**Kick-off: automatic wafer prober**

Chip makers and test houses still measure many parts on 150 and 200 mm wafers. They need a wafer prober that takes wafers from a cassette, presses each die against the needles of a probe card while a separate tester measures it, and puts the wafers back without an operator. We plan 200 machines a year at a works cost of no more than 48,000 euros each.

**Must fit**
- Open 25-slot cassettes to SEMI E1.
- Customers' round probe cards, 200 mm across and 1.6 mm thick.
- Tester wiring: seven guarded lines from the card and two from the wafer's back, which is itself an electrode. All leave by triaxial sockets.
- Site supplies: 220 V, 50/60 Hz from a 15 A socket; air at 0.4 MPa or more; vacuum at -53 kPa or deeper; both by Rc 1/8 ports.

**Must do**
- Step 6 mm from die to die, including parting and new contact, within 0.3 s. Test time is extra.
- Carry 60 N of needle force anywhere on the wafer. Travel past first touch must be adjustable from 0.05 to 0.4 mm.
- Touch only the wafer's back and edge, apart from the needles.
- Work in a clean room at 20 to 30 °C.

**Size and safety**
- As moved in, with the monitor laid down: at most 1300 wide, 1150 deep and 1400 mm high, and 500 kg.
- Stop category 1 to IEC 60204-1. No hand may reach moving parts while they are powered.

**Our means**
We have machining, sheet-metal, welding and paint shops, electronics assembly and a clean assembly hall. Regular suppliers cover castings, forgings, mouldings, extrusions, ceramics, springs, gears, surface treatment, circuit boards and catalogue drives.

## Design

**What the needles and the wafer ask for**

1. **Load cases.** The needles press 60 N on the wafer, up to 100 mm from its centre. That tips the stage with 60 x 0.1 = 6 N m and lifts the card with the same 60 N. Every die of a 200 mm wafer must reach the card, so the stage needs at least ±100 mm there.

**One flat surface for four stations**

2. **A floating planar motor moves X and Y.** The alternative is two stacked screw tables. For 300 mm of Y travel and a 220 mm carriage, the upper table's bed is 520 x 220. In 20 mm aluminium that is 0.52 x 0.22 x 0.02 x 2700 = 6.2 kg, before screw and rails, moved at every X step. The floating stage weighs about 11 kg in all (estimate).
3. **X runs from -414 to +120 mm about the card, Y ±150.** The long side lets one platen serve the card, the alignment camera, the wafer exchange at -365 and the cleaning hatch.
4. **The forcer is 220 mm square.** The needle force stays within 100 mm of its centre, so it always falls inside the footprint. Four of its eight wound cores drive each axis with 89 N. Along X it also tows about 1 kg of boom, carrier and cables. At 89 / 12 = 7.4 m/s², a 6 mm step takes 2 x √(0.006 / 7.4) = 0.057 s. Magnets pull the forcer down against an air film of 0.02 mm.
5. **The platen's teeth are on 96 tiles.** A one-piece face would need 720 + 480 grooves on a large, accurate machine, and one slip would scrap a 60 kg plate. Each tile is 60 pitches of 1.016 mm wide, so the pitch runs on across the joints. A small mill grooves it both ways in one set-up. The cost aim decides this.

**Keeping the card still against 60 N**

6. **The base is a ribbed iron casting.** Deck and ribs come to about 14 dm³, or 100 kg. A granite slab of the same plan and 70 mm depth weighs 0.81 x 0.886 x 0.07 x 2900 = 146 kg. That would use nearly all the mass margin, and every thread would need an insert.
7. **Base, platen, four 32 mm posts and head plate form one loop on rubber mounts.** The head plate clears the top frame by 2 mm, so knocks on the covers must pass the rubber.
8. **Two 20 x 20 ribs run under the head plate.** The 380 mm opening leaves it narrow. Half of the 60 N goes to each side of it. With the weakest sections taken over the whole 716 mm between posts, the bare 20 mm plate lifts about 0.2 mm at the card's centre. With the ribs it is 0.03 mm. Plate and ribs are both aluminium, so warmth does not bow them.

**Height, angle and contact**

9. **Z is a 12 x 2 ball screw on two rails.** The platen lies right under the screw, so the motor stands 80 mm aside and drives by a 2:1 belt. One full step of a 200-step motor is 2 / 400 = 0.005 mm. The 69 mm stroke ends 0.5 mm past the needle tips.
10. **At the bottom of the stroke, three PEEK pins lift the wafer 9 mm.** Their plungers land on the Z cheeks, so they need no motor.
11. **The chuck turns ±5°.** A linear actuator pushes a pin at 62 mm radius, and a ball plunger takes up the play.
12. **An alumina ring insulates the chuck.** The chuck is nickel-plated aluminium, 205 mm across. A 150 mm wafer leaves the outermost vacuum groove open, so that groove breathes through a 0.5 mm hole.

**Twenty-five slots past one arm**

13. **The cassette moves, and the arm stays low.** With the cassette fixed at deck height, the arm would need a tall column. Instead an elevator lowers it: slot 1 meets the blade at -118 mm and slot 25 at -118 - 152.4 = -270, within the -275 limit. On the way the slots pass two mapping beams.
14. **The blade is alumina, 2 mm thick with its seal.** Aluminium of the same shape would bend over five times as far under the wafer (370 / 69 GPa).

**Cabinet, current and stopping**

15. **The frame is welded 50 x 50 x 5 tube.** Bolted profile would leave 24 joints to square by hand. The cover and mount holes are drilled after welding, so distortion does not shift them.
16. **Stop button, hatch and lid open both channels of a safety relay.** The drives brake first: 0.33 / 7.4 = 0.045 s from full speed. Motor power goes after 0.3 s. A charge reservoir on the backplane keeps the bearing's air valve open for about 2 s more, so the forcer lands at rest.

**How the pieces are made**

- Frame: sawn tube and laser-cut plates, welded, drilled, zinc plated.
- Covers, card cage, power module: 1.5 to 2.5 mm sheet, laser-cut and folded, with clinched nuts and spacers.
- Base: sand cast with 1.5° draft, stress-relieved. Raised pads keep milling to the seats.
- Platen: flame-cut, milled, relieved; tiles bonded in, then the whole face lapped.
- Forcer: milled, gun-drilled for air, potted; land and poles lapped together.
- Stage and loader parts: 6061, milled or turned, some of them anodised.
- Insulator and blade: shaped green, fired, ground.

**Bought**

- Six NEMA 17 motors, ball screws, miniature rails, crossed roller bearings, belts.
- Cameras, sensors, power supplies, safety relay, valves, regulators, sockets, monitor, signal tower.

**Order of assembly**

1. Weld, drill and plate the frame; fit feet and floor pan.
2. Fit card cage, valves, air gear and power module.
3. Build platen, stage and bridge on the base. The Z belt goes over its pulleys before the screw comes down through its own. Peel the chuck's shims until it lies parallel to the platen, then lower the base onto its mounts.
4. Lower in the finished loader.
5. Fit panels, console post, top frame, decks and hood.
6. Fit head plate, ring and card. Level the ring on its three jack screws.
7. Add the console arms and map the platen's pitch. Each loom is laid in as soon as its group is in place.

**Check against the brief**

- **Works cost:** not costed; parts and hours at 200 a year must be summed against the 48,000 euros before release. The tiles, the shared motor size and the welded frame serve it.
- **Cassettes and wafers:** 200 mm met, all 25 slots reached. For 150 mm the cassette guides move to a second set of holes; to be tested.
- **Probe card:** met for size; the seat is 200.4 mm across. Each card also needs two holes for the locating pins and a 12 mm stiffener under the clamps. A plain card therefore doesn't fit yet: the pins must go, and a loose stiffener must come with the machine. A mark on the holder then gives the card's angle: the chuck's ±5° allows 100 x tan 5° = 8.7 mm at the rim, and the stage's upward camera measures what is left.
- **Tester lines:** met, seven plus two triaxial sockets.
- **Supplies:** ports met. About 600 W is 2.7 A at 220 V (estimate). Bearing and vacuum flow are to be tested.
- **6 mm step:** 0.057 s of travel plus 2 x 0.5 mm at 20 mm/s makes 0.107 s. Settling has the other 0.193 s; to be tested.
- **60 N:** to be tested. Head plate and card stiffener give about 0.05 mm together; card clamps, air film and Z guides add to that.
- **Travel past touch:** 0.4 mm isn't shown. There is 0.5 mm in 0.005 mm steps, but that give takes at least 0.05 mm and a 150 mm wafer, being thinner, another 0.05 mm. That leaves at most 0.4 mm and nothing for the peeled shims. The ring can come down by up to 0.5 mm on its jack screws; whether that covers the rest of the give, shims, levelling and needle tolerances has to be worked out before release, and then tested.
- **Back and edge only:** met; chuck, pins, blade and aligner spindle bear on the back, the cassette's slots at the edge.
- **Clean room at 20 to 30 °C:** particles and warmth are to be tested. The platen grows 754 x 0.000012 x 10 = 0.09 mm over that range, so the cameras must find their references again.
- **Size:** about 1170 x 1045 x 1275 mm with monitor and tower laid on top, and about 1100 deep over the console's conduit; met.
- **Mass:** 450 kg (estimate); to be weighed.
- **Stop category 1:** the sequence provides it for hatch and lid. The stop button also trips the mains breaker at once, so the drives must then brake on the charge left in the supplies. Category 1 keeps power on until standstill, so the button must no longer trip the breaker; braking from full speed is then to be tested. The supplies and outlets then stay live after a stop.
- **Guarding:** missed. The card opening has no interlock, the rear panel's two windows of 145 x 96 mm and its slot of 203 x 26 mm are open, so is the 29 mm gap between that panel and the shelf below it, and the lower rear bays have holes for cover catches but no covers yet. The card needs a cover interlocked like the hatch, the windows, the slot and the gap need fixed plates, and the bays need screwed-on covers round the power module's front and the service panel, so that breaker, fan and ports stay free.

Trade-offs I accept:
- The umbilical's boom bushing and carrier block have no seals, to keep drag low. They can shed particles, though below the wafer. This stays open until the particle test; if it fails, they need seals, and the step time a new sum with their drag.
- Z has no brake. Whether the motor's detent holds it without power isn't shown: even the whole stage's weight asks only 11 x 9.81 x 0.002 / (2π x 2) = 0.017 N m, to be compared with the motor's detent torque. If that is less, Z needs a motor with a brake, like the elevator's.
- Laid down, the monitor bridges deck and head plate, so it must be moved before probing.

One thing I don't accept: the monitor has no fixing to its tray and could fall on someone. Its stand must be bolted down there.

**To do next**

1. Bring guards, stop wiring and monitor fixing into the model below. It has none of them yet, and isn't released without them.
2. Take the pins out of the card's seat there, and add the mark and the loose stiffener. This holds up release too, since plain cards must fit. The model still has the pins, and has neither the mark nor the loose stiffener yet.
3. Sum the works cost and work out the travel past touch, both before release.

design.py (build123d, millimetres) builds the pieces and their assembly, and ends with product, the parts list, where each made piece names the folder of its shop programs. Its other words: bodies: what moves as one, the first standing still; joins: how the copies of a body hold; joints: a tree, each at 0 in the pose drawn; stops: copies that meet at the end of a range; loops: pins that close a linkage; couples: gears, screws, belts and cables; followers: pushed along until they touch; springs: their two ends; order: each copy with the way it comes from, and how far; show: about six seconds of the product at work; along: threaded on before the wire is fixed; carries: the load of its use; yearly: how many are made in a year; spec: the ratings, loads, sizes and flows of such a product; turn: leaves its place by turning; drives: what moves each axis; tools: tool points with their payload; unit: two parts of one bought reducer or screw; harnesses: wires and cables with their ends, holds and runs, cut to length. Part 1 of 13:

FILE: design.py
"""Automatic 200 mm wafer prober with a planar air-bearing stage. The service side faces -y, the operator stands at +y."""

import math
from collections import defaultdict
from functools import cache
from itertools import accumulate, pairwise

from build123d import *


UP, DOWN, RIGHT, LEFT, FRONT, REAR = (0, 0, 1), (0, 0, -1), (1, 0, 0), (-1, 0, 0), (0, 1, 0), (0, -1, 0)
CUT, KEEP = Mode.SUBTRACT, Mode.INTERSECT
BOTH = (-1, 1)
FLIP = Rot(180, 0, 0)

# Standard fasteners, by thread diameter; all screws and nuts of the stage and the loader are locked with thread adhesive
PITCH = {2.5: 0.45, 3: 0.5, 4: 0.7, 5: 0.8, 6: 1, 8: 1.25, 10: 1.5, 16: 2}
CLEARANCE = {2.5: 2.9, 3: 3.4, 4: 4.5, 5: 5.5, 6: 6.6, 8: 9, 10: 11}
HEADS = {  # across, high, key
    "Cap": {2.5: (4.5, 2.5, 2), 3: (5.5, 3, 2.5), 4: (7, 4, 3), 5: (8.5, 5, 4), 6: (10, 6, 5), 8: (13, 8, 6), 10: (16, 10, 8)},
    "Button": {3: (5.7, 1.65, 2), 4: (7.6, 2.2, 2.5), 5: (9.5, 2.75, 3), 6: (10.5, 3.3, 4), 8: (14, 4.4, 5)},
    "Set": {3: (3, 0, 1.5), 4: (4, 0, 2), 6: (6, 0, 3)},
    "Jack": {3: (4.75, 5, 2.84)},  # D-sub screwlock: a hexagon, tapped 4-40 UNC for the plug's screw
}
COUNTERBORE = {3: 6, 4: 8, 5: 9, 6: 11, 8: 14, 10: 17}
SCREW_STANDARD = {"Cap": "ISO4762", "Button": "ISO7380", "Set": "ISO4026"}
RC_D, RC_PITCH = 9.73, 0.907  # Rc 1/8 pipe thread
PORT_D, PORT_DEPTH, GALLERY_D, FITTING = 6, 10, 5, 15  # M6 ports for push-in fittings
SPACER_SHORT, SPACER_LONG, SPACER_RACK, SPACER_SHANK, SPACER_BORE = 10.5, 23.5, 35.5, 8, 6.2
CLINCH_SHANK, CLINCH_BODY, CLINCH_HEIGHT = {3: 4.2, 4: 5.4, 5: 6.4}, {3: 6.3, 4: 7.9, 5: 8.7}, {3: 1.5, 4: 2, 5: 2}  # self-clinching nuts
SHEET, PRESS, LIGHT_PRESS = 1.5, 0.02, 0.01  # a seat is reamed or bored so much under: lightly for bearings, and in cast iron
BEND = 2 * SHEET  # outside radius of a fold
DOWEL, SENSOR_D, SENSOR_GAP, SENSOR_NUT = (4, 16), 8, 1, 4  # inductive home sensors, M8 x 1

PLACES = defaultdict(list)
FASTENERS = {}


def around(half, middle=0):
    return middle - half, middle + half


def facing(point, way):
    return Plane(point, x_dir=FRONT if way[0] else RIGHT, z_dir=way).location


def corners(half_x, half_y, z=0):
    return [(i * half_x, j * half_y, z) for i in BOTH for j in BOTH]


def circle_of(count, across, z=0, start=0):
    turns = [math.radians(start + 360 * k / count) for k in range(count)]
    return [(across / 2 * math.cos(a), across / 2 * math.sin(a), z) for a in turns]


def place(name, places):
    """Adds copies of a standard part to the assembly, and gives their names."""
    first = len(PLACES[name])
    PLACES[name] += places
    return [f"{name}-{first + k + 1}" for k in range(len(places))]


class Screws:
    """A pattern of like screws. The heads bear at the points and look along way; the pattern stands at each of the places in at."""

    def __init__(self, head, d, length, points, way=UP, at=Location(), spacer=None, nut_at=None, clinch_at=None):
        self.head, self.d, self.length = head, d, length
        self.places = [a * facing(p, way) for a in (at if isinstance(at, list) else [at]) for p in points]
        name = f"{head} screw M{d}x{length}"
        if head in SCREW_STANDARD:
            FASTENERS[name] = f"{SCREW_STANDARD[head]} M{d}x{length}"
        self.copies = place(name, self.places)
        self.spacers = place(spacer[0], [p * Pos(0, 0, -spacer[1]) for p in self.places]) if spacer else []
        self.nuts = place(f"Nut M{d}", [p * Pos(0, 0, -nut_at) * FLIP for p in self.places]) if nut_at else []
        self.clinch_nuts = place(f"Clinch nut M{d}", [p * Pos(0, 0, -clinch_at) * FLIP for p in self.places]) if clinch_at else []


class Sensor:
    """A proximity sensor. Its face is at the point, its cable leaves along way, and its lock nuts stand so far behind the face."""

    def __init__(self, name, at, point, way, *nuts):
        self.at, self.length = at * facing(point, way), {"Home sensor": 35, "Cassette sensor": 35, "Long home sensor": 60}[name]
        self.copy, self.nuts = place(name, [self.at])[0], place("Sensor nut", [self.at * Pos(0, 0, z) for z in nuts])
        self.copies = [self.copy, *self.nuts]


SHORT, LONG = ("Short spacer", SHEET), ("Long spacer", SHEET)

# Frame: it is welded first, and then all its holes are drilled and tapped in one jig
TUBE, TUBE_WALL, TUBE_R, END_PLATE = 50, 5, 7, 10
FRAME_X, FRAME_DEPTH, FRAME_TOP = 570, 890, 570
LEG_X, MID_Y = FRAME_X - TUBE / 2, FRAME_DEPTH / 2
LEG_Y = (TUBE / 2, FRAME_DEPTH - TUBE / 2)
FRAME_FOOT, CABINET_TOP = 45, 876
BAY_X, BAY_Z = FRAME_X - TUBE, (135, FRAME_TOP - TUBE)
RAIL_Z = (BAY_Z[0] - TUBE / 2, FRAME_TOP - TUBE / 2)
LOADER_RAIL_X, UPRIGHT, UPRIGHT_WALL, UPRIGHT_R, PANEL_UPRIGHT_X = -285, 25, 2.5, 3, -96
FRONT_UPRIGHTS_X, UPRIGHT_HOLES_Z = (-140, 140), (651, 798)
CROSS_SIDE_HOLES, CROSS_TOP_HOLES = (-290, 290), (-320, 0, 320)
COVER_HOLES_X, CATCH_PITCH, CATCHES_Z = (-475, -107, 107, 475), 15, (100, 305, 520)  # pairs of holes take the catches of the rear covers
LEG_FACE_HOLES = [z + up for up in (0, CATCH_PITCH) for z in CATCHES_Z]
REAR_RAIL_HOLES = [(-465, 0), (0, 0), *((24, j * CATCH_PITCH / 2) for j in BOTH)]
PANEL_HOLES_Z, PANEL_HOLE_OFFSET = (630, 815), 13
FOOT_D, PAN, PAN_Y = 80, 2, MID_Y - TUBE - 2.5
PAN_X, PAN_LIP = 560, 20
FLOOR = BAY_Z[0] + PAN
RACK_U, RACK_HOLES, RACK_SPAN, RACK_PANEL = 44.45, (6.35, 22.225, 38.1), 465.1, 482.6  # EIA-310 19 inch rack
RACK_Y, RACK_LEG, RACK_SHEET, RACK_LENGTH = 12, 22.5, 2, 381
BAY_MID, BAY_HALF = (BAY_X + TUBE / 2) / 2, (BAY_X - TUBE / 2) / 2
RACK_Z = [FLOOR + RACK_U * u + h for u in range(9) for h in RACK_HOLES][:25]
HALF_TURN = Pos(0, MID_Y) * Rot(0, 0, 180) * Pos(0, -MID_Y)
LEGS_AT = [turn * Pos(i * LEG_X, LEG_Y[0]) for turn in (Location(), HALF_TURN) for i in BOTH]
BOTTOM_RAILS_AT = [turn * Pos(0, LEG_Y[0], RAIL_Z[0]) for turn in (Location(), HALF_TURN)]
REAR_RAIL_AT, FRONT_RAIL_AT = (Pos(0, y, RAIL_Z[1]) for y in LEG_Y)
CROSS_RAILS_AT = [Pos(x, MID_Y, z) for z, between in zip(RAIL_Z, (0, LOADER_RAIL_X)) for x in (-LEG_X, between, LEG_X)]
RACK_RAILS_AT = [Pos(i * BAY_MID + j * BAY_HALF, RACK_Y, FLOOR) * Rot(0, 0, 45 + 45 * j) for i in BOTH for j in BOTH]
CABLE_BAR_Y, CABLE_BAR_Z = 685, BAY_Z[1] - UPRIGHT / 2
CABLE_BAR_AT = facing((LOADER_RAIL_X, CABLE_BAR_Y, CABLE_BAR_Z), RIGHT)
PAN_AT = Pos(0, MID_Y, BAY_Z[0])
PAN_SCREWS = Screws("Button", 5, 10, [(x, y, PAN) for x in (-LEG_X, 0, LEG_X) for y in CROSS_TOP_HOLES[::2]], at=PAN_AT)

# Covers
SKIN_X, SKIN_REAR, SKIN_FRONT = FRAME_X + SPACER_SHORT + SHEET, -SPACER_LONG - SHEET, FRAME_DEPTH + SPACER_SHORT + SHEET
RETURN, SEAM = 11, 0.5
COVER_Z, PANEL_Z = (FRAME_FOOT, FRAME_TOP - 1), (597, CABINET_TOP)
STEP_Y, STEP_Z, STEP_X, STEP_FOOT = -10, (840, 855), -264, 836
CORNER_X, CORNER_FOOT = (-584, -530), 34
WINDOWS_X, WINDOW_Z, WINDOW, WINDOW_HOLES = (-338, 370), 721, (145, 96), (85, 35)
SLOT_X, SLOT_Z, SPARE_HOLE = (198, 401), (803, 829), (250, 765)
SOCKET_PLATE, SOCKET_PLATE_AT = (97, 72, 3), facing((205.5, SKIN_REAR, 701), REAR)
COAX = [*((x, z) for x in (-35.5, -15.5, 16.5) for z in (7, -18)), (0.5, -5.5)]
TRIAX = [(36.5, 7), (36.5, -18)]
COAX_D, TRIAX_D = 9.53, 12.7  # 3/8-32 and 1/2-28 UNEF
COAX_NUT, TRIAX_NUT = (COAX_D, 12.7, 3), (TRIAX_D, 14.3, 3)
THREAD_FLAT, D_HOLE_PLAY = 0.8, 0.2  # a flat along their threads keeps sockets and fuse holders from turning
LABEL, LABEL_AT = (97, 60), facing((79.5, SKIN_REAR, 628), REAR)
TRIM_X0, TRIM_SCREW_Y = 30, 12
SIDES = [Location(), HALF_TURN]
SIDE_COVERS_AT = [turn * Pos(SKIN_X, MID_Y, COVER_Z[0]) for turn in SIDES]
SIDE_PANELS_AT = [turn * Pos(SKIN_X, MID_Y, PANEL_Z[0]) for turn in SIDES]
SIDE_TRIMS_AT = [turn * Pos(SKIN_X, MID_Y, FRAME_TOP) for turn in SIDES]
FRONT_COVERS_AT = [Pos(i * SKIN_X / 2, SKIN_FRONT, COVER_Z[0]) for i in BOTH]
CORNER_AT = Pos(-LEG_X, SKIN_REAR, CORNER_FOOT)
REAR_PANEL_AT, FRONT_PANEL_AT = Pos(0, SKIN_REAR, PANEL_Z[0]), Pos(0, SKIN_FRONT, PANEL_Z[0])
REAR_TRIM_AT, FRONT_TRIM_AT = Pos(TRIM_X0, SKIN_REAR, FRAME_TOP), Pos(0, SKIN_FRONT, FRAME_TOP)
PANEL_UPRIGHT_AT = Pos(PANEL_UPRIGHT_X, UPRIGHT / 2, FRAME_TOP)
FRONT_UPRIGHTS_AT = [Pos(x, FRAME_DEPTH - UPRIGHT / 2, FRAME_TOP) * Rot(0, 0, 180) for x in FRONT_UPRIGHTS_X]
SIDE_COVER_SCREWS = [Screws("Button", 5, 20, [(SKIN_X, MID_Y + y, z) for y in CROSS_SIDE_HOLES for z in RAIL_Z], RIGHT, turn, SHORT) for turn in SIDES]
FRONT_COVER_SCREWS = [Screws("Button", 5, 20, [(x, SKIN_FRONT, z) for x in xs for z in RAIL_Z], FRONT, spacer=SHORT) for xs in (COVER_HOLES_X[:2], COVER_HOLES_X[2:])]
SIDE_PANEL_SCREWS = [
    Screws("Button", 5, 20, [(SKIN_X, y - j * PANEL_HOLE_OFFSET, z) for y, j in zip(LEG_Y, BOTH) for z in PANEL_HOLES_Z], RIGHT, turn, SHORT) for turn in SIDES
]
REAR_END_SCREWS, FRONT_END_SCREWS = (
    [Screws("Button", 5, 20, [(i * SKIN_X, y + j * PANEL_HOLE_OFFSET, z) for z in PANEL_HOLES_Z], (i, 0, 0), spacer=SHORT) for i in BOTH] for y, j in zip(LEG_Y, BOTH)
)
REAR_PANEL_SCREWS = Screws("Button", 5, 30, [(PANEL_UPRIGHT_X, SKIN_REAR, z) for z in UPRIGHT_HOLES_Z], REAR, spacer=LONG)
FRONT_PANEL_SCREWS = Screws("Button", 5, 20, [(x, SKIN_FRONT, z) for x in FRONT_UPRIGHTS_X for z in UPRIGHT_HOLES_Z], FRONT, spacer=SHORT)
CORNER_SCREWS = Screws("Button", 5, 30, [(-LEG_X, SKIN_REAR, z) for z in CATCHES_Z[:2]], REAR, spacer=LONG)
SOCKET_PLATE_SCREWS = Screws("Button", 3, 6, corners(44, 31.5, SOCKET_PLATE[2]), at=SOCKET_PLATE_AT, clinch_at=SOCKET_PLATE[2] + SHEET)
REAR_TRIM_SCREWS = Screws("Button", 5, 10, [(x, TRIM_SCREW_Y, FRAME_TOP + SHEET) for x in (60, 270, 480)])
FRONT_TRIM_SCREWS = Screws("Button", 5, 10, [(x, FRAME_DEPTH - TRIM_SCREW_Y, FRAME_TOP + SHEET) for x in (-490, 0, 490)])
SIDE_TRIM_SCREWS = Screws("Button", 5, 10, [(LEG_X, MID_Y + y, FRAME_TOP + SHEET) for y in CROSS_TOP_HOLES], at=SIDES)

# Shelf, post and console
SHELF_X, SHELF_Y, SHELF_TOP, SHELF_SHEET, SHELF_LIP, GUSSET_Z = (-529, 23), -140, 568, 2.5, 20, (345, 524)
SHELF_AT = Pos(sum(SHELF_X) / 2, 0, SHELF_TOP)
SHELF_HOLE, SHELF_HOLES_AT, SHELF_HOLE_GRID = 3, Pos(-188, -85, SHELF_TOP), (73, 82, 6, 2)
POST, POST_X, POST_HEIGHT, POST_WINDOW_X, POST_WINDOW_Z, CAP_HEIGHT = (80, 100), -467, 568, (-31, 19), (511, 562), 20
POST_AT = Pos(POST_X, SKIN_REAR - POST[1] / 2, SHELF_TOP)
POST_UPRIGHT_AT, POST_CAP_AT = Pos(POST_X, UPRIGHT / 2, FRAME_TOP), POST_AT * Pos(0, 0, POST_HEIGHT)
CAP_RIM, CAP_DOME = (63, 2), 90
POST_CABLE_HOLE = 36
CABLE_BUSH_AT = POST_AT * Pos(0, 0, -SHELF_SHEET)
LINK, LINK_WIDTH, LINK_HEIGHT, WASHER, STOP_RADIUS, PIVOT_RANGE = 200, 44, 24, 1, 15, 60
PIVOT_PIN, PIVOT_PIN_SEAT, STOP_PLAY = (8, 24), 17, 0.2
JOURNAL_D, JOURNAL_FIT, JOURNAL_SEAT, JOURNAL_COLLAR, PIVOT_BUSH_D, PIVOT_SEAT, PIVOT_RECESS = 16, 0.03, 20, (18, 0.7), 18, 20, 23
WAVE_WASHER, PIVOT_WASHER = (16.5, 22, 0.5), (6.6, 22, 2)
JOURNAL_END = PIVOT_SEAT + WAVE_WASHER[2]
SHOULDER_ANGLE, ELBOW_ANGLE, SWIVEL_ANGLE, TRAY_TILT, KEYBOARD_TILT = 56, 17, -101, 7, 8
LOWER_ARM_AT = POST_CAP_AT * Pos(0, 0, CAP_HEIGHT + WASHER) * Rot(0, 0, SHOULDER_ANGLE)
UPPER_ARM_AT = LOWER_ARM_AT * Pos(LINK, 0, LINK_HEIGHT + WASHER) * Rot(0, 0, ELBOW_ANGLE)
SWIVEL_AT = UPPER_ARM_AT * Pos(LINK, 0, LINK_HEIGHT + WASHER) * Rot(0, 0, SWIVEL_ANGLE)
PIVOTS_AT = [LOWER_ARM_AT, UPPER_ARM_AT, SWIVEL_AT]
JOURNALS_AT = [LOWER_ARM_AT, UPPER_ARM_AT, SWIVEL_AT * FLIP * Pos(0, 0, WASHER)]
SWIVEL_D, SWIVEL_HEIGHT, SWIVEL_R, TRAY_X, TRAY_Y, TRAY_SHEET = 64, 34, 12, 160, (-250, 100), 3
TRAY_AT = SWIVEL_AT * Pos(0, 0, SWIVEL_HEIGHT) * Rot(-TRAY_TILT, 0, 0)
KEYBOARD_TRAY, KEYBOARD_EDGE, STRAP_X = (430, 80, 30), (122, -8), 135
KEYBOARD_AT = TRAY_AT * Pos(0, *KEYBOARD_EDGE) * Rot(-KEYBOARD_TILT, 0, 0)
STRAPS_AT = [TRAY_AT * Pos(i * STRAP_X, 0) for i in BOTH]
CLEAT_AT = UPPER_ARM_AT * facing((95, LINK_WIDTH / 2, LINK_HEIGHT / 2), FRONT)
SWIVEL_KNOB_AT = UPPER_ARM_AT * facing((LINK - 5, -LINK_WIDTH / 2, 5), REAR)
SHELF_SCREWS = Screws("Button", 6, 12, [(x, -SHELF_SHEET, RAIL_Z[1] - 5) for x in (-500, -350, -190, -30)], REAR)
POST_FOOT_SCREWS = Screws("Cap", 8, 16, [(0, j * 32, -SHELF_SHEET) for j in BOTH], DOWN, POST_AT)
POST_TIE_SCREWS = Screws("Cap", 5, 60, [(POST_X, UPRIGHT, z) for z in (790, 850)], FRONT)
POST_TIE_SCREWS.spacers = place("Long spacer", [p * Pos(0, 0, -UPRIGHT - SPACER_LONG) * FLIP for p in POST_TIE_SCREWS.places])
PIVOT_SCREWS = Screws("Button", 6, 12, [(0, 0, JOURNAL_END + PIVOT_WASHER[2])], at=JOURNALS_AT)  # tight on the journals' ends; the wave washers give the drag
PIVOT_PINS = place("Pivot pin", [at * Pos(-STOP_RADIUS, 0, -PIVOT_PIN_SEAT) for at in PIVOTS_AT])
TRAY_SCREWS = Screws("Button", 5, 12, corners(17, 17, TRAY_SHEET), at=TRAY_AT)
STRAP_SCREWS = Screws("Button", 5, 12, [(0, y, TRAY_SHEET) for y in (45, 80)], at=STRAPS_AT, clinch_at=2 * TRAY_SHEET)
CLEAT_SCREW = Screws("Button", 5, 20, [(0, 0, 12)], at=CLEAT_AT)
TIE_SCREWS = Screws("Button", 6, 12, [(24, -LINK_WIDTH / 2, LINK_HEIGHT / 2)], REAR, PIVOTS_AT[:2])

# Top frame, decks and hood
TOP_FRAME = 12
DECK_Z = CABINET_TOP + TOP_FRAME + SPACER_SHORT + SHEET
HEAD_X, HEAD_Y, HEAD_Z = (78, 581), (STEP_Y, 790), (890, 910)
HOOD_X, HOOD_TOP, HOOD_SLOPE, SILL = (-572, -260), 1138, 1.5, 16
HOOD_HALF, HOOD_MID = (HOOD_X[1] - HOOD_X[0]) / 2, sum(HOOD_X) / 2
LID_Y, LID_Z, LID_SEAM_Z, LID_RANGE, HINGE_WIDTH = 578, 1130, (1100, 932), 80, 10
OPENING_X, OPENING_Y, DECK_BAR, HEAD_OPENING = (-235, 52), (60, 843), 25, ((88, 520), (18, 774))
ACCESS_X, ACCESS_Y = -84, (435, 635)  # the hatch's opening steps back here, over the chuck at its front left stop
HATCH_LEDGE, HATCH_PLAY, HATCH_LIFT = 6, 1, 80
HATCH_MID, HATCH_FRONT = sum(OPENING_X) / 2, OPENING_Y[1] + HATCH_LEDGE
BUTTON_HOLE, BUTTONS_AT = 22.3, [Pos(x, 874, DECK_Z) for x in (-200, 30)]  # the stop stands proud on the deck's front edge, under the operator's hand
BUTTON_STEM, CONTACT_BLOCK = 20, (40, 30, (-43, -10))
DECK_SCREWS_Y, DECK_WINDOW, WINDOW_STRIP = (120, 445, 770), 3, (14, 720, 4)
TOP_FRAME_AT = Pos(0, MID_Y, CABINET_TOP)
LOADER_DECK_AT, BRIDGE_DECK_AT = Pos(HOOD_MID, MID_Y, DECK_Z), Pos((HOOD_X[1] + HEAD_X[0]) / 2, MID_Y, DECK_Z)
STRIP_AT = Pos(HOOD_X[1] + 10, 430, DECK_Z + DECK_WINDOW)
SILLS_AT = [Pos(HOOD_MID + i * (HOOD_HALF - SHEET - SILL / 2), MID_Y, DECK_Z) for i in BOTH]
REAR_SILL_AT, HOOD_BACK_AT = Pos(HOOD_MID, SKIN_REAR + SHEET + SILL / 2, DECK_Z), Pos(HOOD_MID, SKIN_REAR, DECK_Z)
HOOD_AT = Pos(HOOD_MID, SKIN_REAR, HOOD_TOP) * Rot(-HOOD_SLOPE, 0, 0)
HINGES_AT = [Pos(x + i * HINGE_WIDTH / 2, LID_Y, LID_Z) for x, i in zip(HOOD_X, BOTH)]
TOP_FRAME_SCREWS = Screws("Cap", 8, 16, [(0, 0, CABINET_TOP + 4)], at=LEGS_AT)
SILL_SCREWS = Screws("Cap", 5, 35, [(0, y - MID_Y, SILL) for y in DECK_SCREWS_Y], at=SILLS_AT, spacer=("Short spacer", SILL + SHEET))
REAR_SILL_SCREWS = Screws("Cap", 5, 35, [(i * 60, 0, SILL) for i in BOTH], at=REAR_SILL_AT, spacer=("Short spacer", SILL + SHEET))
STRIP_SCREWS = Screws(
    "Button", 5, 25, [(HOOD_X[1] + 10, y, DECK_Z + DECK_WINDOW + WINDOW_STRIP[2]) for y in DECK_SCREWS_Y], spacer=("Short spacer", DECK_WINDOW + WINDOW_STRIP[2] + SHEET)
)
WINDOW_SCREWS = Screws("Button", 5, 25, [(HEAD_X[0] - 14, y, DECK_Z + DECK_WINDOW) for y in DECK_SCREWS_Y], spacer=("Short spacer", DECK_WINDOW + SHEET))
BUTTON_SEAT_SCREWS = Screws("Button", 5, 20, [(i * 31, 0, 0) for i in BOTH], at=BUTTONS_AT, spacer=SHORT)  # they lead a blow on a button into the top frame
HOOD_SCREWS = [Screws("Button", 4, 8, [(x, MID_Y + y, DECK_Z + SILL / 2) for y in (-380, -60 * i, 380)], (i, 0, 0)) for x, i in zip(HOOD_X, BOTH)]
HOOD_BACK_SCREWS = Screws("Button", 4, 8, [(i * 96, 0, SILL / 2) for i in BOTH], REAR, HOOD_BACK_AT)
HINGE_SCREWS, LID_SCREWS = (
    [Screws("Button", 4, 16, [(i * HINGE_WIDTH / 2, y, z) for y, z in holes], (i, 0, 0), at, clinch_at=HINGE_WIDTH + SHEET) for at, i in zip(HINGES_AT, BOTH)]
    for holes in ([(-24, -20), (-40, -30)], [(28, -21), (56, -21)])
)
INTERLOCK, INTERLOCK_X, INTERLOCK_HOLES = (36, 26, 13), -310, [(-11, 0, 8), (11, 0, 8)]
LID_SWITCH_AT, LID_MAGNET_AT = Pos(INTERLOCK_X, SKIN_FRONT - 17, DECK_Z), facing((INTERLOCK_X, SKIN_FRONT - SHEET, DECK_Z + 29), REAR)
HATCH_SWITCH_AT = Pos(HATCH_MID, HATCH_FRONT + HATCH_PLAY + INTERLOCK[1] / 2, DECK_Z) * Rot(0, 0, 180)
HATCH_MAGNET_AT = Pos(HATCH_MID, HATCH_FRONT - 15, DECK_Z + DECK_WINDOW)
PULL, PULL_CUP, PULL_AT = (120, 44, 2), (92, 32, 14), facing((HOOD_MID, SKIN_FRONT, DECK_Z + 62), FRONT)
PULL_SCREWS = Screws("Button", 4, 10, [(i * 53, 0, PULL[2]) for i in BOTH], at=PULL_AT, clinch_at=PULL[2] + SHEET)
WINDOW_KNOB, WINDOW_KNOB_AT = (22, 35), Pos(-120, 725, DECK_Z + DECK_WINDOW)
WINDOW_KNOB_SCREW = Screws("Button", 5, 10, [(0, 0, -DECK_WINDOW)], DOWN, WINDOW_KNOB_AT)
LID_SWITCH_SCREWS, HATCH_SWITCH_SCREWS = (Screws("Button", 4, 16, INTERLOCK_HOLES, at=at, clinch_at=8 + SHEET) for at in (LID_SWITCH_AT, HATCH_SWITCH_AT))
HATCH_MAGNET_SCREWS = Screws("Button", 4, 16, INTERLOCK_HOLES, at=HATCH_MAGNET_AT, nut_at=8 + DECK_WINDOW)
LID_MAGNET_SCREWS = Screws("Button", 4, 16, [(x, y, -SHEET) for x, y, _ in INTERLOCK_HOLES], DOWN, LID_MAGNET_AT, nut_at=8 + SHEET)

# Power module: a 6U rack unit that stands on the floor pan; its frame has x to the right, y up and z out of the panel's recessed face
POWER_PANEL, POWER_RECESS, POWER_HALF, POWER_DEPTH, POWER_Y, EAR_TOP, LID_FLANGE = 2.5, 25, 215, 340, (-124, 128), 118, 18
POWER_AT = facing((-BAY_MID, RACK_Y + POWER_RECESS, FLOOR - POWER_Y[0]), REAR)
FAN, FAN_DEPTH, FAN_HOLES, FAN_XY, GUARD_WIRE = 120, 38, 105, (37, -56), 1.6
FUSES = [*((x, y) for x in (-34, -14, 6) for y in (87, 65)), (98, 73), (119, 73)]
FUSE_AMPS = (2, 3.15, 5, 2, 5, 5, 3.15, 3.15)  # F1 to F8
FUSE_D, FUSE_NUT = 12, (14, 3)
FUSE_HOLDERS = [place(f"Fuse holder {amps}A", [POWER_AT * Pos(*xy, SHEET)])[0] for xy, amps in zip(FUSES, FUSE_AMPS)]
FUSE_PLATE, INLET_PLATE = ((-52, 143), (36, 110)), ((-200, -116), (-108, 42))
BARRIER_XY, OUTLETS_XY, BREAKER_XY, GLAND_XY = (62, 84), (-62, -58), (-168, -21), (-166, -76)
OUTLETS, OUTLET_PITCH, OUTLET_WELL, OUTLET_BODY, OUTLET_DEPTH = 3, 25, (31, 23, 7), (23, 15.5, 5), 18  # IEC 60320 sheet F: wide, high, chamfer
OUTLET_SLOT, OUTLET_SLOTS = (2.5, 4.5), [(-7, -2), (0, 2), (7, -2)]
HANDLE_X, HANDLE_SPAN = 220.5, 140
FAN_AT, OUTLETS_AT = POWER_AT * Pos(FAN_XY), POWER_AT * Pos(OUTLETS_XY)
BARRIER_AT, BREAKER_AT, GLAND_AT = (POWER_AT * Pos(*xy, SHEET) for xy in (BARRIER_XY, BREAKER_XY, GLAND_XY))
HANDLES_AT = [POWER_AT * Pos(i * HANDLE_X, 2, POWER_RECESS + POWER_PANEL) for i in BOTH]
DIN_LENGTH, DIN_AT = 412, POWER_AT * Pos(0, 0, SHEET - POWER_DEPTH)
WALL_FLANGE, WALL_FLANGE_FOOT, WALL_LAP, WALL_SCREW_X = 28, -60, 0.1, 198  # the side walls are folded in behind the back wall
WALL_STACK = 2 * SHEET + WALL_LAP
DIN_UNITS = {  # wide, high, deep, terminals above and below, and their pitch
    "End clamp": (6, 46, 30, 0, 0, 0),
    "Terminal block": (52, 50, 42, 10, 10, 5.2),
    "Mains filter": (45, 90, 70, 2, 3, 8),
    "Safety relay": (45, 77, 86, 5, 9, 4.6),
    "Logic supply": (40, 90, 100, 4, 3, 6.5),
    "Stepper supply": (63, 125, 114, 6, 3, 6.5),
    "Forcer supply": (86, 125, 129, 4, 3, 6.5),
}
DIN_ROWS = {-190: ["Terminal block", "Mains filter", "Safety relay"], -24: ["Logic supply", "End clamp", "Stepper supply", "End clamp", "Forcer supply"]}
for start, row in DIN_ROWS.items():
    row = ["End clamp", *row, "End clamp"]
    for name, right in zip(row, accumulate(DIN_UNITS[name][0] for name in row)):
        place(name, [DIN_AT * Pos(start + right - DIN_UNITS[name][0] / 2, 0)])
TERMINAL_SETBACK, RING_LUG = 14, 1.6
DC_SOCKET, DC_SOCKET_AT = (30, 13, 20), POWER_AT * facing((POWER_HALF, -60, -150), RIGHT)
STOP_SOCKET, STOP_SOCKET_AT = (16, 11, 14), POWER_AT * facing((POWER_HALF, -10, -90), RIGHT)
RACK_SCREWS = Screws("Button", 5, 10, [(-BAY_MID + i * RACK_SPAN / 2, RACK_Y - POWER_PANEL, RACK_Z[k]) for i in BOTH for k in (3, 13)], REAR, clinch_at=POWER_PANEL + RACK_SHEET)
FAN_SCREW_SEATS = corners(FAN_HOLES / 2, FAN_HOLES / 2, FAN_DEPTH + GUARD_WIRE)
FAN_SCREWS = Screws("Cap", 4, 45, FAN_SCREW_SEATS, at=FAN_AT, clinch_at=FAN_DEPTH + GUARD_WIRE + POWER_PANEL)
HANDLE_SCREWS = Screws("Cap", 4, 12, [(0, j * HANDLE_SPAN / 2, -POWER_PANEL) for j in BOTH], DOWN, HANDLES_AT)
FUSE_PLATE_SCREWS, INLET_PLATE_SCREWS = (
    Screws("Button", 3, 6, [(x - 6 * i, y - 6 * j, SHEET) for x, i in zip(xs, BOTH) for y, j in zip(ys, BOTH)], at=POWER_AT) for xs, ys in (FUSE_PLATE, INLET_PLATE)
)
BARRIER_SCREWS = Screws("Button", 3, 10, [(i * 23, 0, 4) for i in BOTH], at=BARRIER_AT)
BREAKER_SCREWS = Screws("Button", 3, 10, [(0, j * 22, 4) for j in BOTH], at=BREAKER_AT)
OUTLET_SCREWS = Screws("Button", 3, 6, [(0, j * 43, 3) for j in BOTH], at=OUTLETS_AT)
DIN_SCREWS = Screws("Button", 4, 8, [(-30, 0, 1)], at=DIN_AT, clinch_at=1 + SHEET)
DIN_END_SCREWS = Screws("Button", 4, 8, [(i * WALL_SCREW_X, 0, 1) for i in BOTH], at=DIN_AT, clinch_at=1 + WALL_STACK)
WALL_SCREWS = Screws("Button", 4, 8, [(i * WALL_SCREW_X, 95, -WALL_STACK) for i in BOTH], DOWN, DIN_AT, clinch_at=WALL_STACK)
SOCKET_SCREWS = [
    Screws("Button", 3, 6, [(i * (body[0] / 2 + 5), 0, 2) for i in BOTH], at=at, clinch_at=2 + SHEET) for body, at in ((DC_SOCKET, DC_SOCKET_AT), (STOP_SOCKET, STOP_SOCKET_AT))
]
CHASSIS_EARTH = Screws("Button", 4, 16, [(-POWER_HALF, -85, -280)], LEFT, POWER_AT, clinch_at=SHEET)
BOND_EARTH = Screws("Button", 4, 16, [(-195, -85, SHEET)], at=POWER_AT * Pos(0, 0, -POWER_DEPTH), clinch_at=SHEET)
FRAME_EARTHS = [Screws("Button", 4, 16, [(x, 470, BAY_Z[0])], DOWN, clinch_at=PAN) for x in (-400, -190, -45)]
POWER_LID_SCREWS = [Screws("Button", 3, 6, [(i * (POWER_HALF + SHEET), POWER_Y[1] - 8, z) for z in (-60, -300)], (i, 0, 0), POWER_AT, clinch_at=2 * SHEET) for i in BOTH]
LID_SCREWS_X = (58, 174)
LID_FLANGE_SCREWS = Screws("Button", 3, 6, [(i * x, POWER_Y[1] - 10, SHEET) for i in BOTH for x in LID_SCREWS_X], at=POWER_AT)
SPARE_EARTH = Screws("Button", 3, 6, [(LID_SCREWS_X[1], POWER_Y[0] + 14, 0)], at=POWER_AT, clinch_at=POWER_PANEL)  # for a wrist strap's lead
LID_BACK_SCREWS = Screws("Button", 3, 6, [(x, POWER_Y[1] - 10, -2 * SHEET) for x in (-120, 0, 120)], DOWN, DIN_AT, clinch_at=2 * SHEET)

# Service panel and air gear
SERVICE, SERVICE_AT = (137, 223), facing((96.5, SKIN_REAR, 457.5), REAR)
SERVICE_FOOT = SERVICE_AT.position.Z - SERVICE[1] / 2
STAY, STAY_AT = 16, Pos(148, 15, SERVICE_FOOT + SHEET)  # it hangs from the top rail, and holds the panel's corner by the inlets
DSUB_X, DSUB_TOP, DSUB_PITCH = -31, 42, 27
DSUBS_AT = [SERVICE_AT * Pos(DSUB_X, DSUB_TOP - k * DSUB_PITCH) for k in range(5)]
SERIAL_AT, VACUUM_GAUGE_AT = SERVICE_AT * Pos(-21.5, DSUB_TOP - 5 * DSUB_PITCH), SERVICE_AT * Pos(29, 28.5)
INLETS_AT = [SERVICE_AT * Pos(29, y) for y in (-38, -79)]
DSUB_25, DSUB_15, DSUB_9 = 47.04, 33.32, 25  # hole spacings
DSUB_NOSE, DSUB_REAR, DSUB_CUT_OUT, DSUB_SLANT = (8.7, 7.9, 2.5), (5.7, 10.7, 3), (4.5, 11.4, 3), 10  # IEC 60807: shorter than the hole spacing by, high, corner radius
BRACKET_LEG, FILTER_Y, FILTER_HALF, REGULATOR_HALF, TEE_PORT = 15, 50, 38, 32, -22
AIR_BRACKET_AT = Pos(BAY_MID + RACK_SPAN / 2, RACK_Y, RACK_Z[10])
FILTER_AT = AIR_BRACKET_AT * Pos(-BRACKET_LEG - FILTER_HALF, FILTER_Y)
REGULATOR_BRACKET_AT, REGULATOR_RISE = Pos(55, 62, FLOOR), 67
REGULATOR_AT = REGULATOR_BRACKET_AT * Pos(REGULATOR_HALF, 0, REGULATOR_RISE)
TEE_AT = FILTER_AT * Pos(-FILTER_HALF, 0, 5)
GAUGES_AT = [TEE_AT * facing((TEE_PORT, -9, 0), REAR), REGULATOR_AT * facing((0, -18, -4), REAR)]
DUCT, DUCT_AT = (40, 25, 381), Pos(153, 74, FLOOR)
MANIFOLD, MANIFOLD_AT, VACUUM_Z, OUTLET_Z, AIR_Y, SWITCH_X = (76, 110, 28), Pos(85, 200, FLOOR), 8, 17, -30, 21
VALVE, VALVE_PORTS, VALVE_PORT_D = (42, 15, 16), 7.6, 2  # 15 mm solenoid valve: outlet at its origin, vacuum port along x
ORIFICE, JET_BORE, RESTRICTOR_BORE = (3, 4), 0.2, 0.8  # a restrictor before each valve lets an open station's vacuum collapse at its switch
VALVE_HOLES = [(VALVE_PORTS / 2, j * 4.85, VALVE[2]) for j in BOTH]
STATIONS = {"chuck": (12, 1), "blade": (-6, -1), "spindle": (30, -1)}  # each valve's y, and the side of its outlet
VALVES_AT = [MANIFOLD_AT * Pos(i * VALVE_PORTS, y, MANIFOLD[2]) * Rot(0, 0, 90 + 90 * i) for y, i in STATIONS.values()]
AIR_X = -13
AIR_VALVE_AT = MANIFOLD_AT * Pos(AIR_X + VALVE_PORTS, AIR_Y, MANIFOLD[2]) * Rot(0, 0, 180)  # without power it vents the air bearing, and the magnets clamp the forcer to the platen
MANIFOLD_PORTS = {  # place, and depth of the passage
    name: (MANIFOLD_AT * facing(mouth, way), depth)
    for name, mouth, way, depth in (
        ("vacuum", (0, -MANIFOLD[1] / 2, VACUUM_Z), REAR, MANIFOLD[1] / 2),
        ("plug", (0, MANIFOLD[1] / 2, VACUUM_Z), FRONT, MANIFOLD[1] / 2),
        ("gauge", (-MANIFOLD[0] / 2, AIR_Y, VACUUM_Z), LEFT, MANIFOLD[0] / 2),
        ("air", (AIR_X, -MANIFOLD[1] / 2, OUTLET_Z), REAR, MANIFOLD[1] / 2 + AIR_Y + 2),
        ("bearing", (MANIFOLD[0] / 2, AIR_Y, OUTLET_Z), RIGHT, MANIFOLD[0] / 2 + 6.5),
        *((name, (i * MANIFOLD[0] / 2, y, OUTLET_Z), (i, 0, 0), MANIFOLD[0] / 2 - 6) for name, (y, i) in STATIONS.items()),
    )
}
PRESSURE_SWITCH, PRESSURE_SWITCH_AT = (16, 30), MANIFOLD_AT * Pos(SWITCH_X, AIR_Y, MANIFOLD[2])  # stops x and y when the bearing's air fails
VACUUM_SWITCHES_AT = [MANIFOLD_AT * Pos(i * SWITCH_X, y, MANIFOLD[2]) for y, i in STATIONS.values()]  # each closes once a wafer seals its station
SERVICE_SCREWS = Screws("Button", 5, 30, [(x, SKIN_REAR, RAIL_Z[1]) for x in (52, 126)], REAR, spacer=LONG)
SERVICE_RACK_SCREW = Screws("Button", 5, 45, [(BAY_MID - RACK_SPAN / 2, SKIN_REAR, RACK_Z[15])], REAR, spacer=("Rack spacer", SHEET), clinch_at=SHEET + SPACER_RACK + RACK_SHEET)
STAY_SCREW = Screws("Button", 5, 12, [(0, 0, -SHEET)], DOWN, STAY_AT)
EARTH_STUD = Screws("Button", 4, 12, [(100, SKIN_REAR + 13, SERVICE_FOOT)], DOWN, clinch_at=SHEET)
LOCK_WASHER = (4.3, 8, 0.5)  # DIN 6798 A, pressed flat
EARTH_STUDS = {  # how far from its head each takes a ring lug
    stud: sheet + CLINCH_HEIGHT[stud.d] + LOCK_WASHER[2] for sheet, studs in ((SHEET, (CHASSIS_EARTH, BOND_EARTH, EARTH_STUD)), (PAN, FRAME_EARTHS)) for stud in studs
}
LUG_WASHERS = {stud: place("Lock washer", [stud.places[0] * FLIP * Pos(0, 0, seat - LOCK_WASHER[2])])[0] for stud, seat in EARTH_STUDS.items()}
LUG_NUTS = {stud: place("Nut M4", [stud.places[0] * FLIP * Pos(0, 0, seat + RING_LUG)]) for stud, seat in EARTH_STUDS.items()}
DSUB_SCREWS = Screws("Jack", 3, 6, [(i * DSUB_25 / 2, 0, 1) for i in BOTH], at=DSUBS_AT, nut_at=1 + SHEET)
SERIAL_SCREWS = Screws("Jack", 3, 6, [(i * DSUB_9 / 2, 0, 1) for i in BOTH], at=SERIAL_AT, nut_at=1 + SHEET)
AIR_BRACKET_SCREWS = Screws("Button", 5, 10, [(0, -RACK_SHEET, j * (RACK_HOLES[1] - RACK_HOLES[0])) for j in BOTH], REAR, AIR_BRACKET_AT, clinch_at=2 * RACK_SHEET)
RACK_NUTS = RACK_SCREWS.clinch_nuts + SERVICE_RACK_SCREW.clinch_nuts + AIR_BRACKET_SCREWS.clinch_nuts
FILTER_SCREWS = Screws("Button", 4, 8, [(FILTER_HALF + RACK_SHEET, 0, j * 12) for j in BOTH], RIGHT, FILTER_AT)
REGULATOR_SCREWS = Screws("Button", 4, 8, [(-REGULATOR_HALF - RACK_SHEET, 0, j * 12) for j in BOTH], LEFT, REGULATOR_AT)
REGULATOR_FOOT_SCREWS = Screws("Button", 4, 8, [(-14, y, RACK_SHEET) for y in (3, 19)], at=REGULATOR_BRACKET_AT, clinch_at=RACK_SHEET + PAN)
DUCT_SCREWS = Screws("Button", 4, 8, [(i * 12, 24, 3) for i in BOTH], at=DUCT_AT, clinch_at=3 + PAN)
MANIFOLD_SCREWS = Screws("Cap", 4, 25, [(j * 28, j * 47, 20) for j in BOTH], at=MANIFOLD_AT, clinch_at=20 + PAN)
MANIFOLD_PLUG = Screws("Set", 6, 6, [(0, 0, 0)], at=MANIFOLD_PORTS["plug"][0])  # with thread sealant
VALVE_SCREWS = Screws("Cap", 3, 20, VALVE_HOLES, at=[*VALVES_AT, AIR_VALVE_AT])

# Card cage: 6U Eurocards, 233.35 x 160; its origin is the foot of its rear wall
CAGE_AT, CAGE_HALF, CAGE_DEPTH, CAGE_HEIGHT = Pos(320, 345, FLOOR), 160, 186, 275
CAGE_WINDOWS = [((-94, 115), (9, 146)), ((-16, 28), (182, 190))]
CAGE_FAN_AT = CAGE_AT * Pos(-60, 105, CAGE_HEIGHT + SHEET) * Rot(0, 0, 180)  # over the drive boards
FANS_AT = [FAN_AT, CAGE_FAN_AT]
CARD, BOARD, CARD_PITCH, CARD_Y, CARD_Z = (233.35, 160), 1.6, 40, 24, 15
GUIDE, GUIDE_SLOT, STANDOFF, CARD_PLUG_Y, DSUB_SETBACK = 12, 2.5, 10, 66.675, 9.12
BUS_BODY, BUS_TONGUE, BUS_HEIGHT, BUS_FOOT = (94, 11.1), (85, 8.5), 11.5, 5  # DIN 41612 C
BUS_PEG, SOCKET_PEGS, PLUG_PEGS = 2.8, [(i * 45, -0.3) for i in BOTH], [(i * 44.45, 15.16) for i in BOTH]  # DIN 41612 C
SLOT_CARDS = [*(f"Drive board-{k}" for k in range(1, 5)), "Vision board-1", "Tester board-1", "Controller board-1"]
CARDS_AT = [CAGE_AT * facing(((k - 3) * CARD_PITCH - BOARD / 2, CARD_Y + CARD[1] / 2, CARD_Z + CARD[0] / 2), RIGHT) for k in range(len(SLOT_CARDS))]
BUS_SOCKETS_AT = [at * facing((STANDOFF + BOARD - CARD_Y - CARD[1] / 2, CARD_PLUG_Y, BOARD + BUS_BODY[1] / 2), RIGHT) for at in CARDS_AT]
GUIDES_AT = [
    CAGE_AT * Pos(0, CARD_Y, CARD_Z + GUIDE_SLOT),
    CAGE_AT * Pos(0, CARD_Y, CARD_Z + CARD[0] + 0.25 - GUIDE_SLOT) * Rot(0, 180, 0),
]
BACKPLANE, BACKPLANE_AT = (300, 246), CAGE_AT * facing((0, STANDOFF + BOARD, 130), REAR)
BACKPLANE_HOLES = [*((x, y) for x in (-142, 142) for y in (-115, 0, 115)), *((x, y) for x in (-54, 66) for y in (22, 115))]
STIFFENER, STIFFENER_HOLES = 10, [(-20, -80, BOARD), (30, -80, BOARD)]  # behind the supply and valve plugs
STIFFENER_AT = BACKPLANE_AT * Pos(0, STIFFENER_HOLES[0][1], -STIFFENER / 2)
STANDOFFS_AT = [BACKPLANE_AT * Pos(x, y, BOARD + STANDOFF) * FLIP for x, y in BACKPLANE_HOLES]
CAGE_SCREWS = Screws("Button", 4, 8, [(i * (CAGE_HALF + 10), y, SHEET) for i in BOTH for y in (30, 160)], at=CAGE_AT, clinch_at=SHEET + PAN)
FLOOR_SCREWS = [*FRAME_EARTHS, CAGE_SCREWS, DUCT_SCREWS, MANIFOLD_SCREWS, REGULATOR_FOOT_SCREWS]
CAGE_LID_SCREWS = [Screws("Button", 3, 6, [(i * (CAGE_HALF + SHEET), y, CAGE_HEIGHT - 10) for y in (80, 165)], (i, 0, 0), CAGE_AT, clinch_at=2 * SHEET) for i in BOTH]
CAGE_FAN_SCREWS = Screws("Cap", 4, 45, FAN_SCREW_SEATS, at=CAGE_FAN_AT, clinch_at=FAN_DEPTH + GUARD_WIRE + SHEET)
GUIDE_SCREWS = [Screws("Button", 4, 12, [(i * CAGE_HALF, y, -GUIDE / 2) for y in (30, 130)], (i, 0, 0), GUIDES_AT) for i in BOTH]
RETAINER_SCREWS = Screws("Button", 4, 12, [(i * 100, CARD[1] + SHEET, -GUIDE / 2) for i in BOTH], FRONT, GUIDES_AT)
STIFFENER_SCREWS = Screws("Button", 3, 10, STIFFENER_HOLES, at=BACKPLANE_AT)
STIFFENER_END_SCREWS = [Screws("Button", 4, 12, [(i * CAGE_HALF, 0, 0)], (i, 0, 0), STIFFENER_AT) for i in BOTH]
BACKPLANE_SCREWS = Screws("Button", 3, 6, [(x, y, 0) for x, y in BACKPLANE_HOLES], DOWN, BACKPLANE_AT)


def pinout(nets):
    return {k: None if net == "-" else net for k, net in enumerate(nets.split(), 1)}


# Connectors, from pin 1 on
BUS_PINS = pinout("GND GND +5V +5V GND CANH CANL GND SLOT0 SLOT1 VALVE1 VALVE2 VALVE3 VAC1 VAC2 VAC3 AIR PICTURE READY +24V +24V GND GND GND VBUS VBUS VBUS VBUS GND GND GND GND")
DC_PINS, STOP_PINS = pinout("+36V +24VM +24V +5V - READY GND GND GND GND - -"), pinout("S11 S12 S21 S22 S33 S34 +24V TRIP")
VALVE_PINS, FAN_PINS = pinout("+24V VALVE1 +24V VALVE2 +24V VALVE3 +24V VAC1 +24V VAC2 +24V VAC3 +24V AIR BEARING GND"), pinout("+24V GND -")
PROBE_PINS = pinout(" ".join(f"PROBE{k + 1} GUARD{k + 1}" for k in range(len(COAX))))
CARD_SOCKETS = {  # the D-subs at each card's front edge: height over the card's middle, gender, nets
    "Drive board": {
        "motors": (60, "Socket", pinout("M1B1 M1A2 M2B1 M2A2 M3B1 M3A2 +VM GND M1B2 M1A1 M2B2 M2A1 M3B2 M3A1 BRAKE")),
        "sensors": (-60, "Pins", pinout("+24VF +24VF +24VF +24VF GND GND GND GND SENSE1 SENSE2 SENSE3 EDGE - - -")),
    },
    "Vision board": {
        "stage": (60, "Socket", pinout("+24VF GND VIDEO1 GND - - - - -")),
        "bridge": (-60, "Socket", pinout("+24VF GND VIDEO2 GND +24VF LIGHT - - +24VF GND HEIGHT - - - -")),
    },
    "Tester board": {
        "handshake": (60, "Socket", pinout("START WAFER_END LOT_END TOUCH TEST_END BIN1 BIN2 BIN3 - - - - - GND GND GND GND - - - - - - - -")),
        "bus": (0, "Socket", pinout("DIO1 DIO2 DIO3 DIO4 REN EOI DAV NRFD NDAC IFC SRQ ATN GND DIO5 DIO6 DIO7 DIO8 GND GND GND GND GND GND GND GND")),  # IEC 60625
        "serial": (-60, "Pins", pinout("TXD1 RXD1 TXD2 RXD2 TXD3 RXD3 TXD4 RXD4 GND GND GND GND - - -")),
    },
    "Controller board": {
        "console": (60, "Socket", pinout("RED GREEN BLUE HSYNC VSYNC +24VF +24VF LAMP1 GND GND GND GND GND PICTURE LAMP2")),
        "mapping": (-60, "Pins", pinout("+24VF GND +24VF GND MAP1 MAP2 - - -")),
    },
}

# Catalogue drive parts
NEMA, NEMA_HOLES, NEMA_PILOT, MOTOR_SHAFT = 42.3, 31, 22, 24  # NEMA 17
MOTOR_HOLES = corners(NEMA_HOLES / 2, NEMA_HOLES / 2)
RAIL_WIDTH, RAIL_HEIGHT, RAIL_PITCH, RAIL_SEAT, BLOCK, BLOCK_TOP, BLOCK_HOLES = 12, 8, 25, 3.5, (34.7, 27), 13, (7.5, 10)  # size 12 miniature guide
RING_BEARING, RING_BEARING_SPLIT, RING_BEARING_HOLES, RING_BEARING_SEAT = (20, 70, 12), 41.5, (28, 57), 11  # crossed roller bearing 42
BALL_BEARING = (8, 22, 7)  # 608
BEARING_SHOULDER, BEARING_CAP, BEARING_CAP_HOLES, SHAFT_FLAT = 19, (20, 38), circle_of(3, 30, SHEET, 60), 0.5
BUSHING, BUSHING_FLANGE, BUSHING_HOLES = (16, 28, 70), (37, 6), 38
SCREW_D, NUT_D, NUT_LENGTH, NUT_FLANGE, NUT_HOLES = 12, 22, 24, (40, 6), 31  # ball screws
BELT_PITCH, BELT_WIDTH, BELT_THICK, BELT_CENTRES, TAKE_UP = 2, 6, 1.4, 80, 1.5
MOTOR_TEETH, SCREW_TEETH, TURN_TEETH = 20, 40, 120
MOTOR_BELT_Z, SCREW_BELT_Z, SCREW_PULLEY = 14, 11, 15


def pulley_d(teeth):
    """Over the tips of the teeth; the pitch line lies in the belt. Belts and pulleys are drawn without their teeth"""
    return teeth * BELT_PITCH / math.pi - 0.5


# Base, platen, head plate and bridge
RING_X, RING_Y, RING_D, RING_BORE = 304, 396, 440, 256
HEAD_POST_D, HEAD_POST_SPAN, POST_CAP_D, POST_CAP_DEPTH, POST_CAP_SEAT = 32, (196, 358), 40, 14, 3
HEAD_CHANNEL, HEAD_LIP, RING_NOTCH_ANGLE = 178, 12, 33
RING_SEAT, RING_SPIGOT, RING_LEDGE, HOLDER_D, HOLDER_FLANGE = 8, 380, 12, 216, 4
LEVEL_GAP, LEVEL_CIRCLE, LEVEL_START, LEVEL_SPREAD = 0.5, 400, 90, 4  # the ring stands on three jack screws, each between two that lock it, and so levels the card to the chuck
CARD_D, CARD_SEAT_Z, CLAMP_X, CLAMP_HEEL, CARD_PINS = 200, 872, 117, 1, [(-47, -81.5), (0, 94)]  # the pins are not opposite, so that the card fits one way only

NEEDLES, NEEDLE_TAIL, PROBE_SOCKET_Y, PROBE_LEAD_HOLE = 16, 26, -72, (10, -17)
CARD_BORE, CARD_STIFFENER, CARD_WINDOW, CARD_SPOKE, CARD_NOTCH, CARD_KNOBS = 26, (198, 12), (44, 100), 5, (16, -64), [(50, -55), (-50, 55)]
MOUNT, MOUNT_STUDS, MOUNTS_X = (50, 15), (12, 25), (-200, 440)
BASE_X, BASE_TOP, BASE_DECK, BASE_PAD, BASE_DEPTH, RIB = (-250, 560), 600, 15, 3, 70, 13
DRAFT, SPOT_FACE, BASE_HOLE, BASE_HOLES = 1.5, 2, 36, [(-145, 38), (420, 100), (-170, 780), (420, 780)]
RIBS_X, RIBS_Y = (-236, 30, 260, 478), (70, 320, 570, 820)
FORCER, FORCER_HEIGHT, AIR_GAP = 220, 30, 0.02
X_RANGE, Y_RANGE, Z_STROKE, Z_POSE, THETA_RANGE = (-414, 120), (-150, 150), 69, 30, 5
PLATEN = (X_RANGE[1] - X_RANGE[0] + FORCER, Y_RANGE[1] - Y_RANGE[0] + FORCER, 20)
BUMPER, BUMPER_RISE, BUMPER_PITCH, EYE_Y, EYE_DEPTH, PLATEN_SEAT_Y = 10, 7, 110, 165, 18, 210
BRIDGE_X, BRIDGE_SPAN, BRIDGE_Z, BRIDGE, BRIDGE_LEG = -10, 362, 846, (60, 20), 30
CAMERA_X, CAMERA_SEAT = 30, (28, (-28, 145))  # on a shoulder of the bridge, where the needle camera can come under it
BASE_AT, HEAD_AT = Pos(RING_X, RING_Y, BASE_TOP), Pos(RING_X, RING_Y, HEAD_Z[1])
PLATEN_AT = BASE_AT * Pos(sum(X_RANGE) / 2, 0)
MOUNTS_AT = [Pos(x, y, FRAME_TOP) for y in LEG_Y for x in MOUNTS_X]
HEAD_POSTS_AT = [BASE_AT * Pos(p) for p in corners(*HEAD_POST_SPAN)]
POST_CAPS_AT = [HEAD_AT * Pos(p) for p in corners(*HEAD_POST_SPAN, -POST_CAP_DEPTH)]
HEAD_RIB, HEAD_RIBS_AT = (20, 620, 20), [Pos(RING_X + i * 204, RING_Y, HEAD_Z[0]) for i in BOTH]
HOLDER_AT, PROBE_CARD_AT = HEAD_AT * Pos(0, 0, -RING_LEDGE), Pos(RING_X, RING_Y, CARD_SEAT_Z)
CLAMPS_AT = [HOLDER_AT * Rot(0, 0, a) * Pos(CLAMP_X, 0, HOLDER_FLANGE + CLAMP_HEEL) for a in (0, 180)]
LONG_BUMPERS_AT = [PLATEN_AT * Rot(0, 0, a) * Pos(0, PLATEN[1] / 2, PLATEN[2] / 2) for a in (180, 0)]
SHORT_BUMPERS_AT = [PLATEN_AT * Rot(0, 0, a) * Pos(0, PLATEN[0] / 2, PLATEN[2] / 2) for a in (90, 270)]
BRIDGE_AT = Pos(BRIDGE_X, RING_Y, BRIDGE_Z)
BRIDGE_LEGS_AT = [Pos(BRIDGE_X, RING_Y + j * BRIDGE_SPAN, BASE_TOP) for j in BOTH]
LIGHT_AT = BRIDGE_AT * Pos(CAMERA_X, 0)
CAMERA_AT, HEIGHT_SENSOR_AT = LIGHT_AT * Pos(0, 0, BRIDGE[1]), BRIDGE_AT * Pos(0, -50, BRIDGE[1])
SENSOR_BRACKET, SENSOR_RISE, SENSOR_SHEET = (32, 19), 39, 2
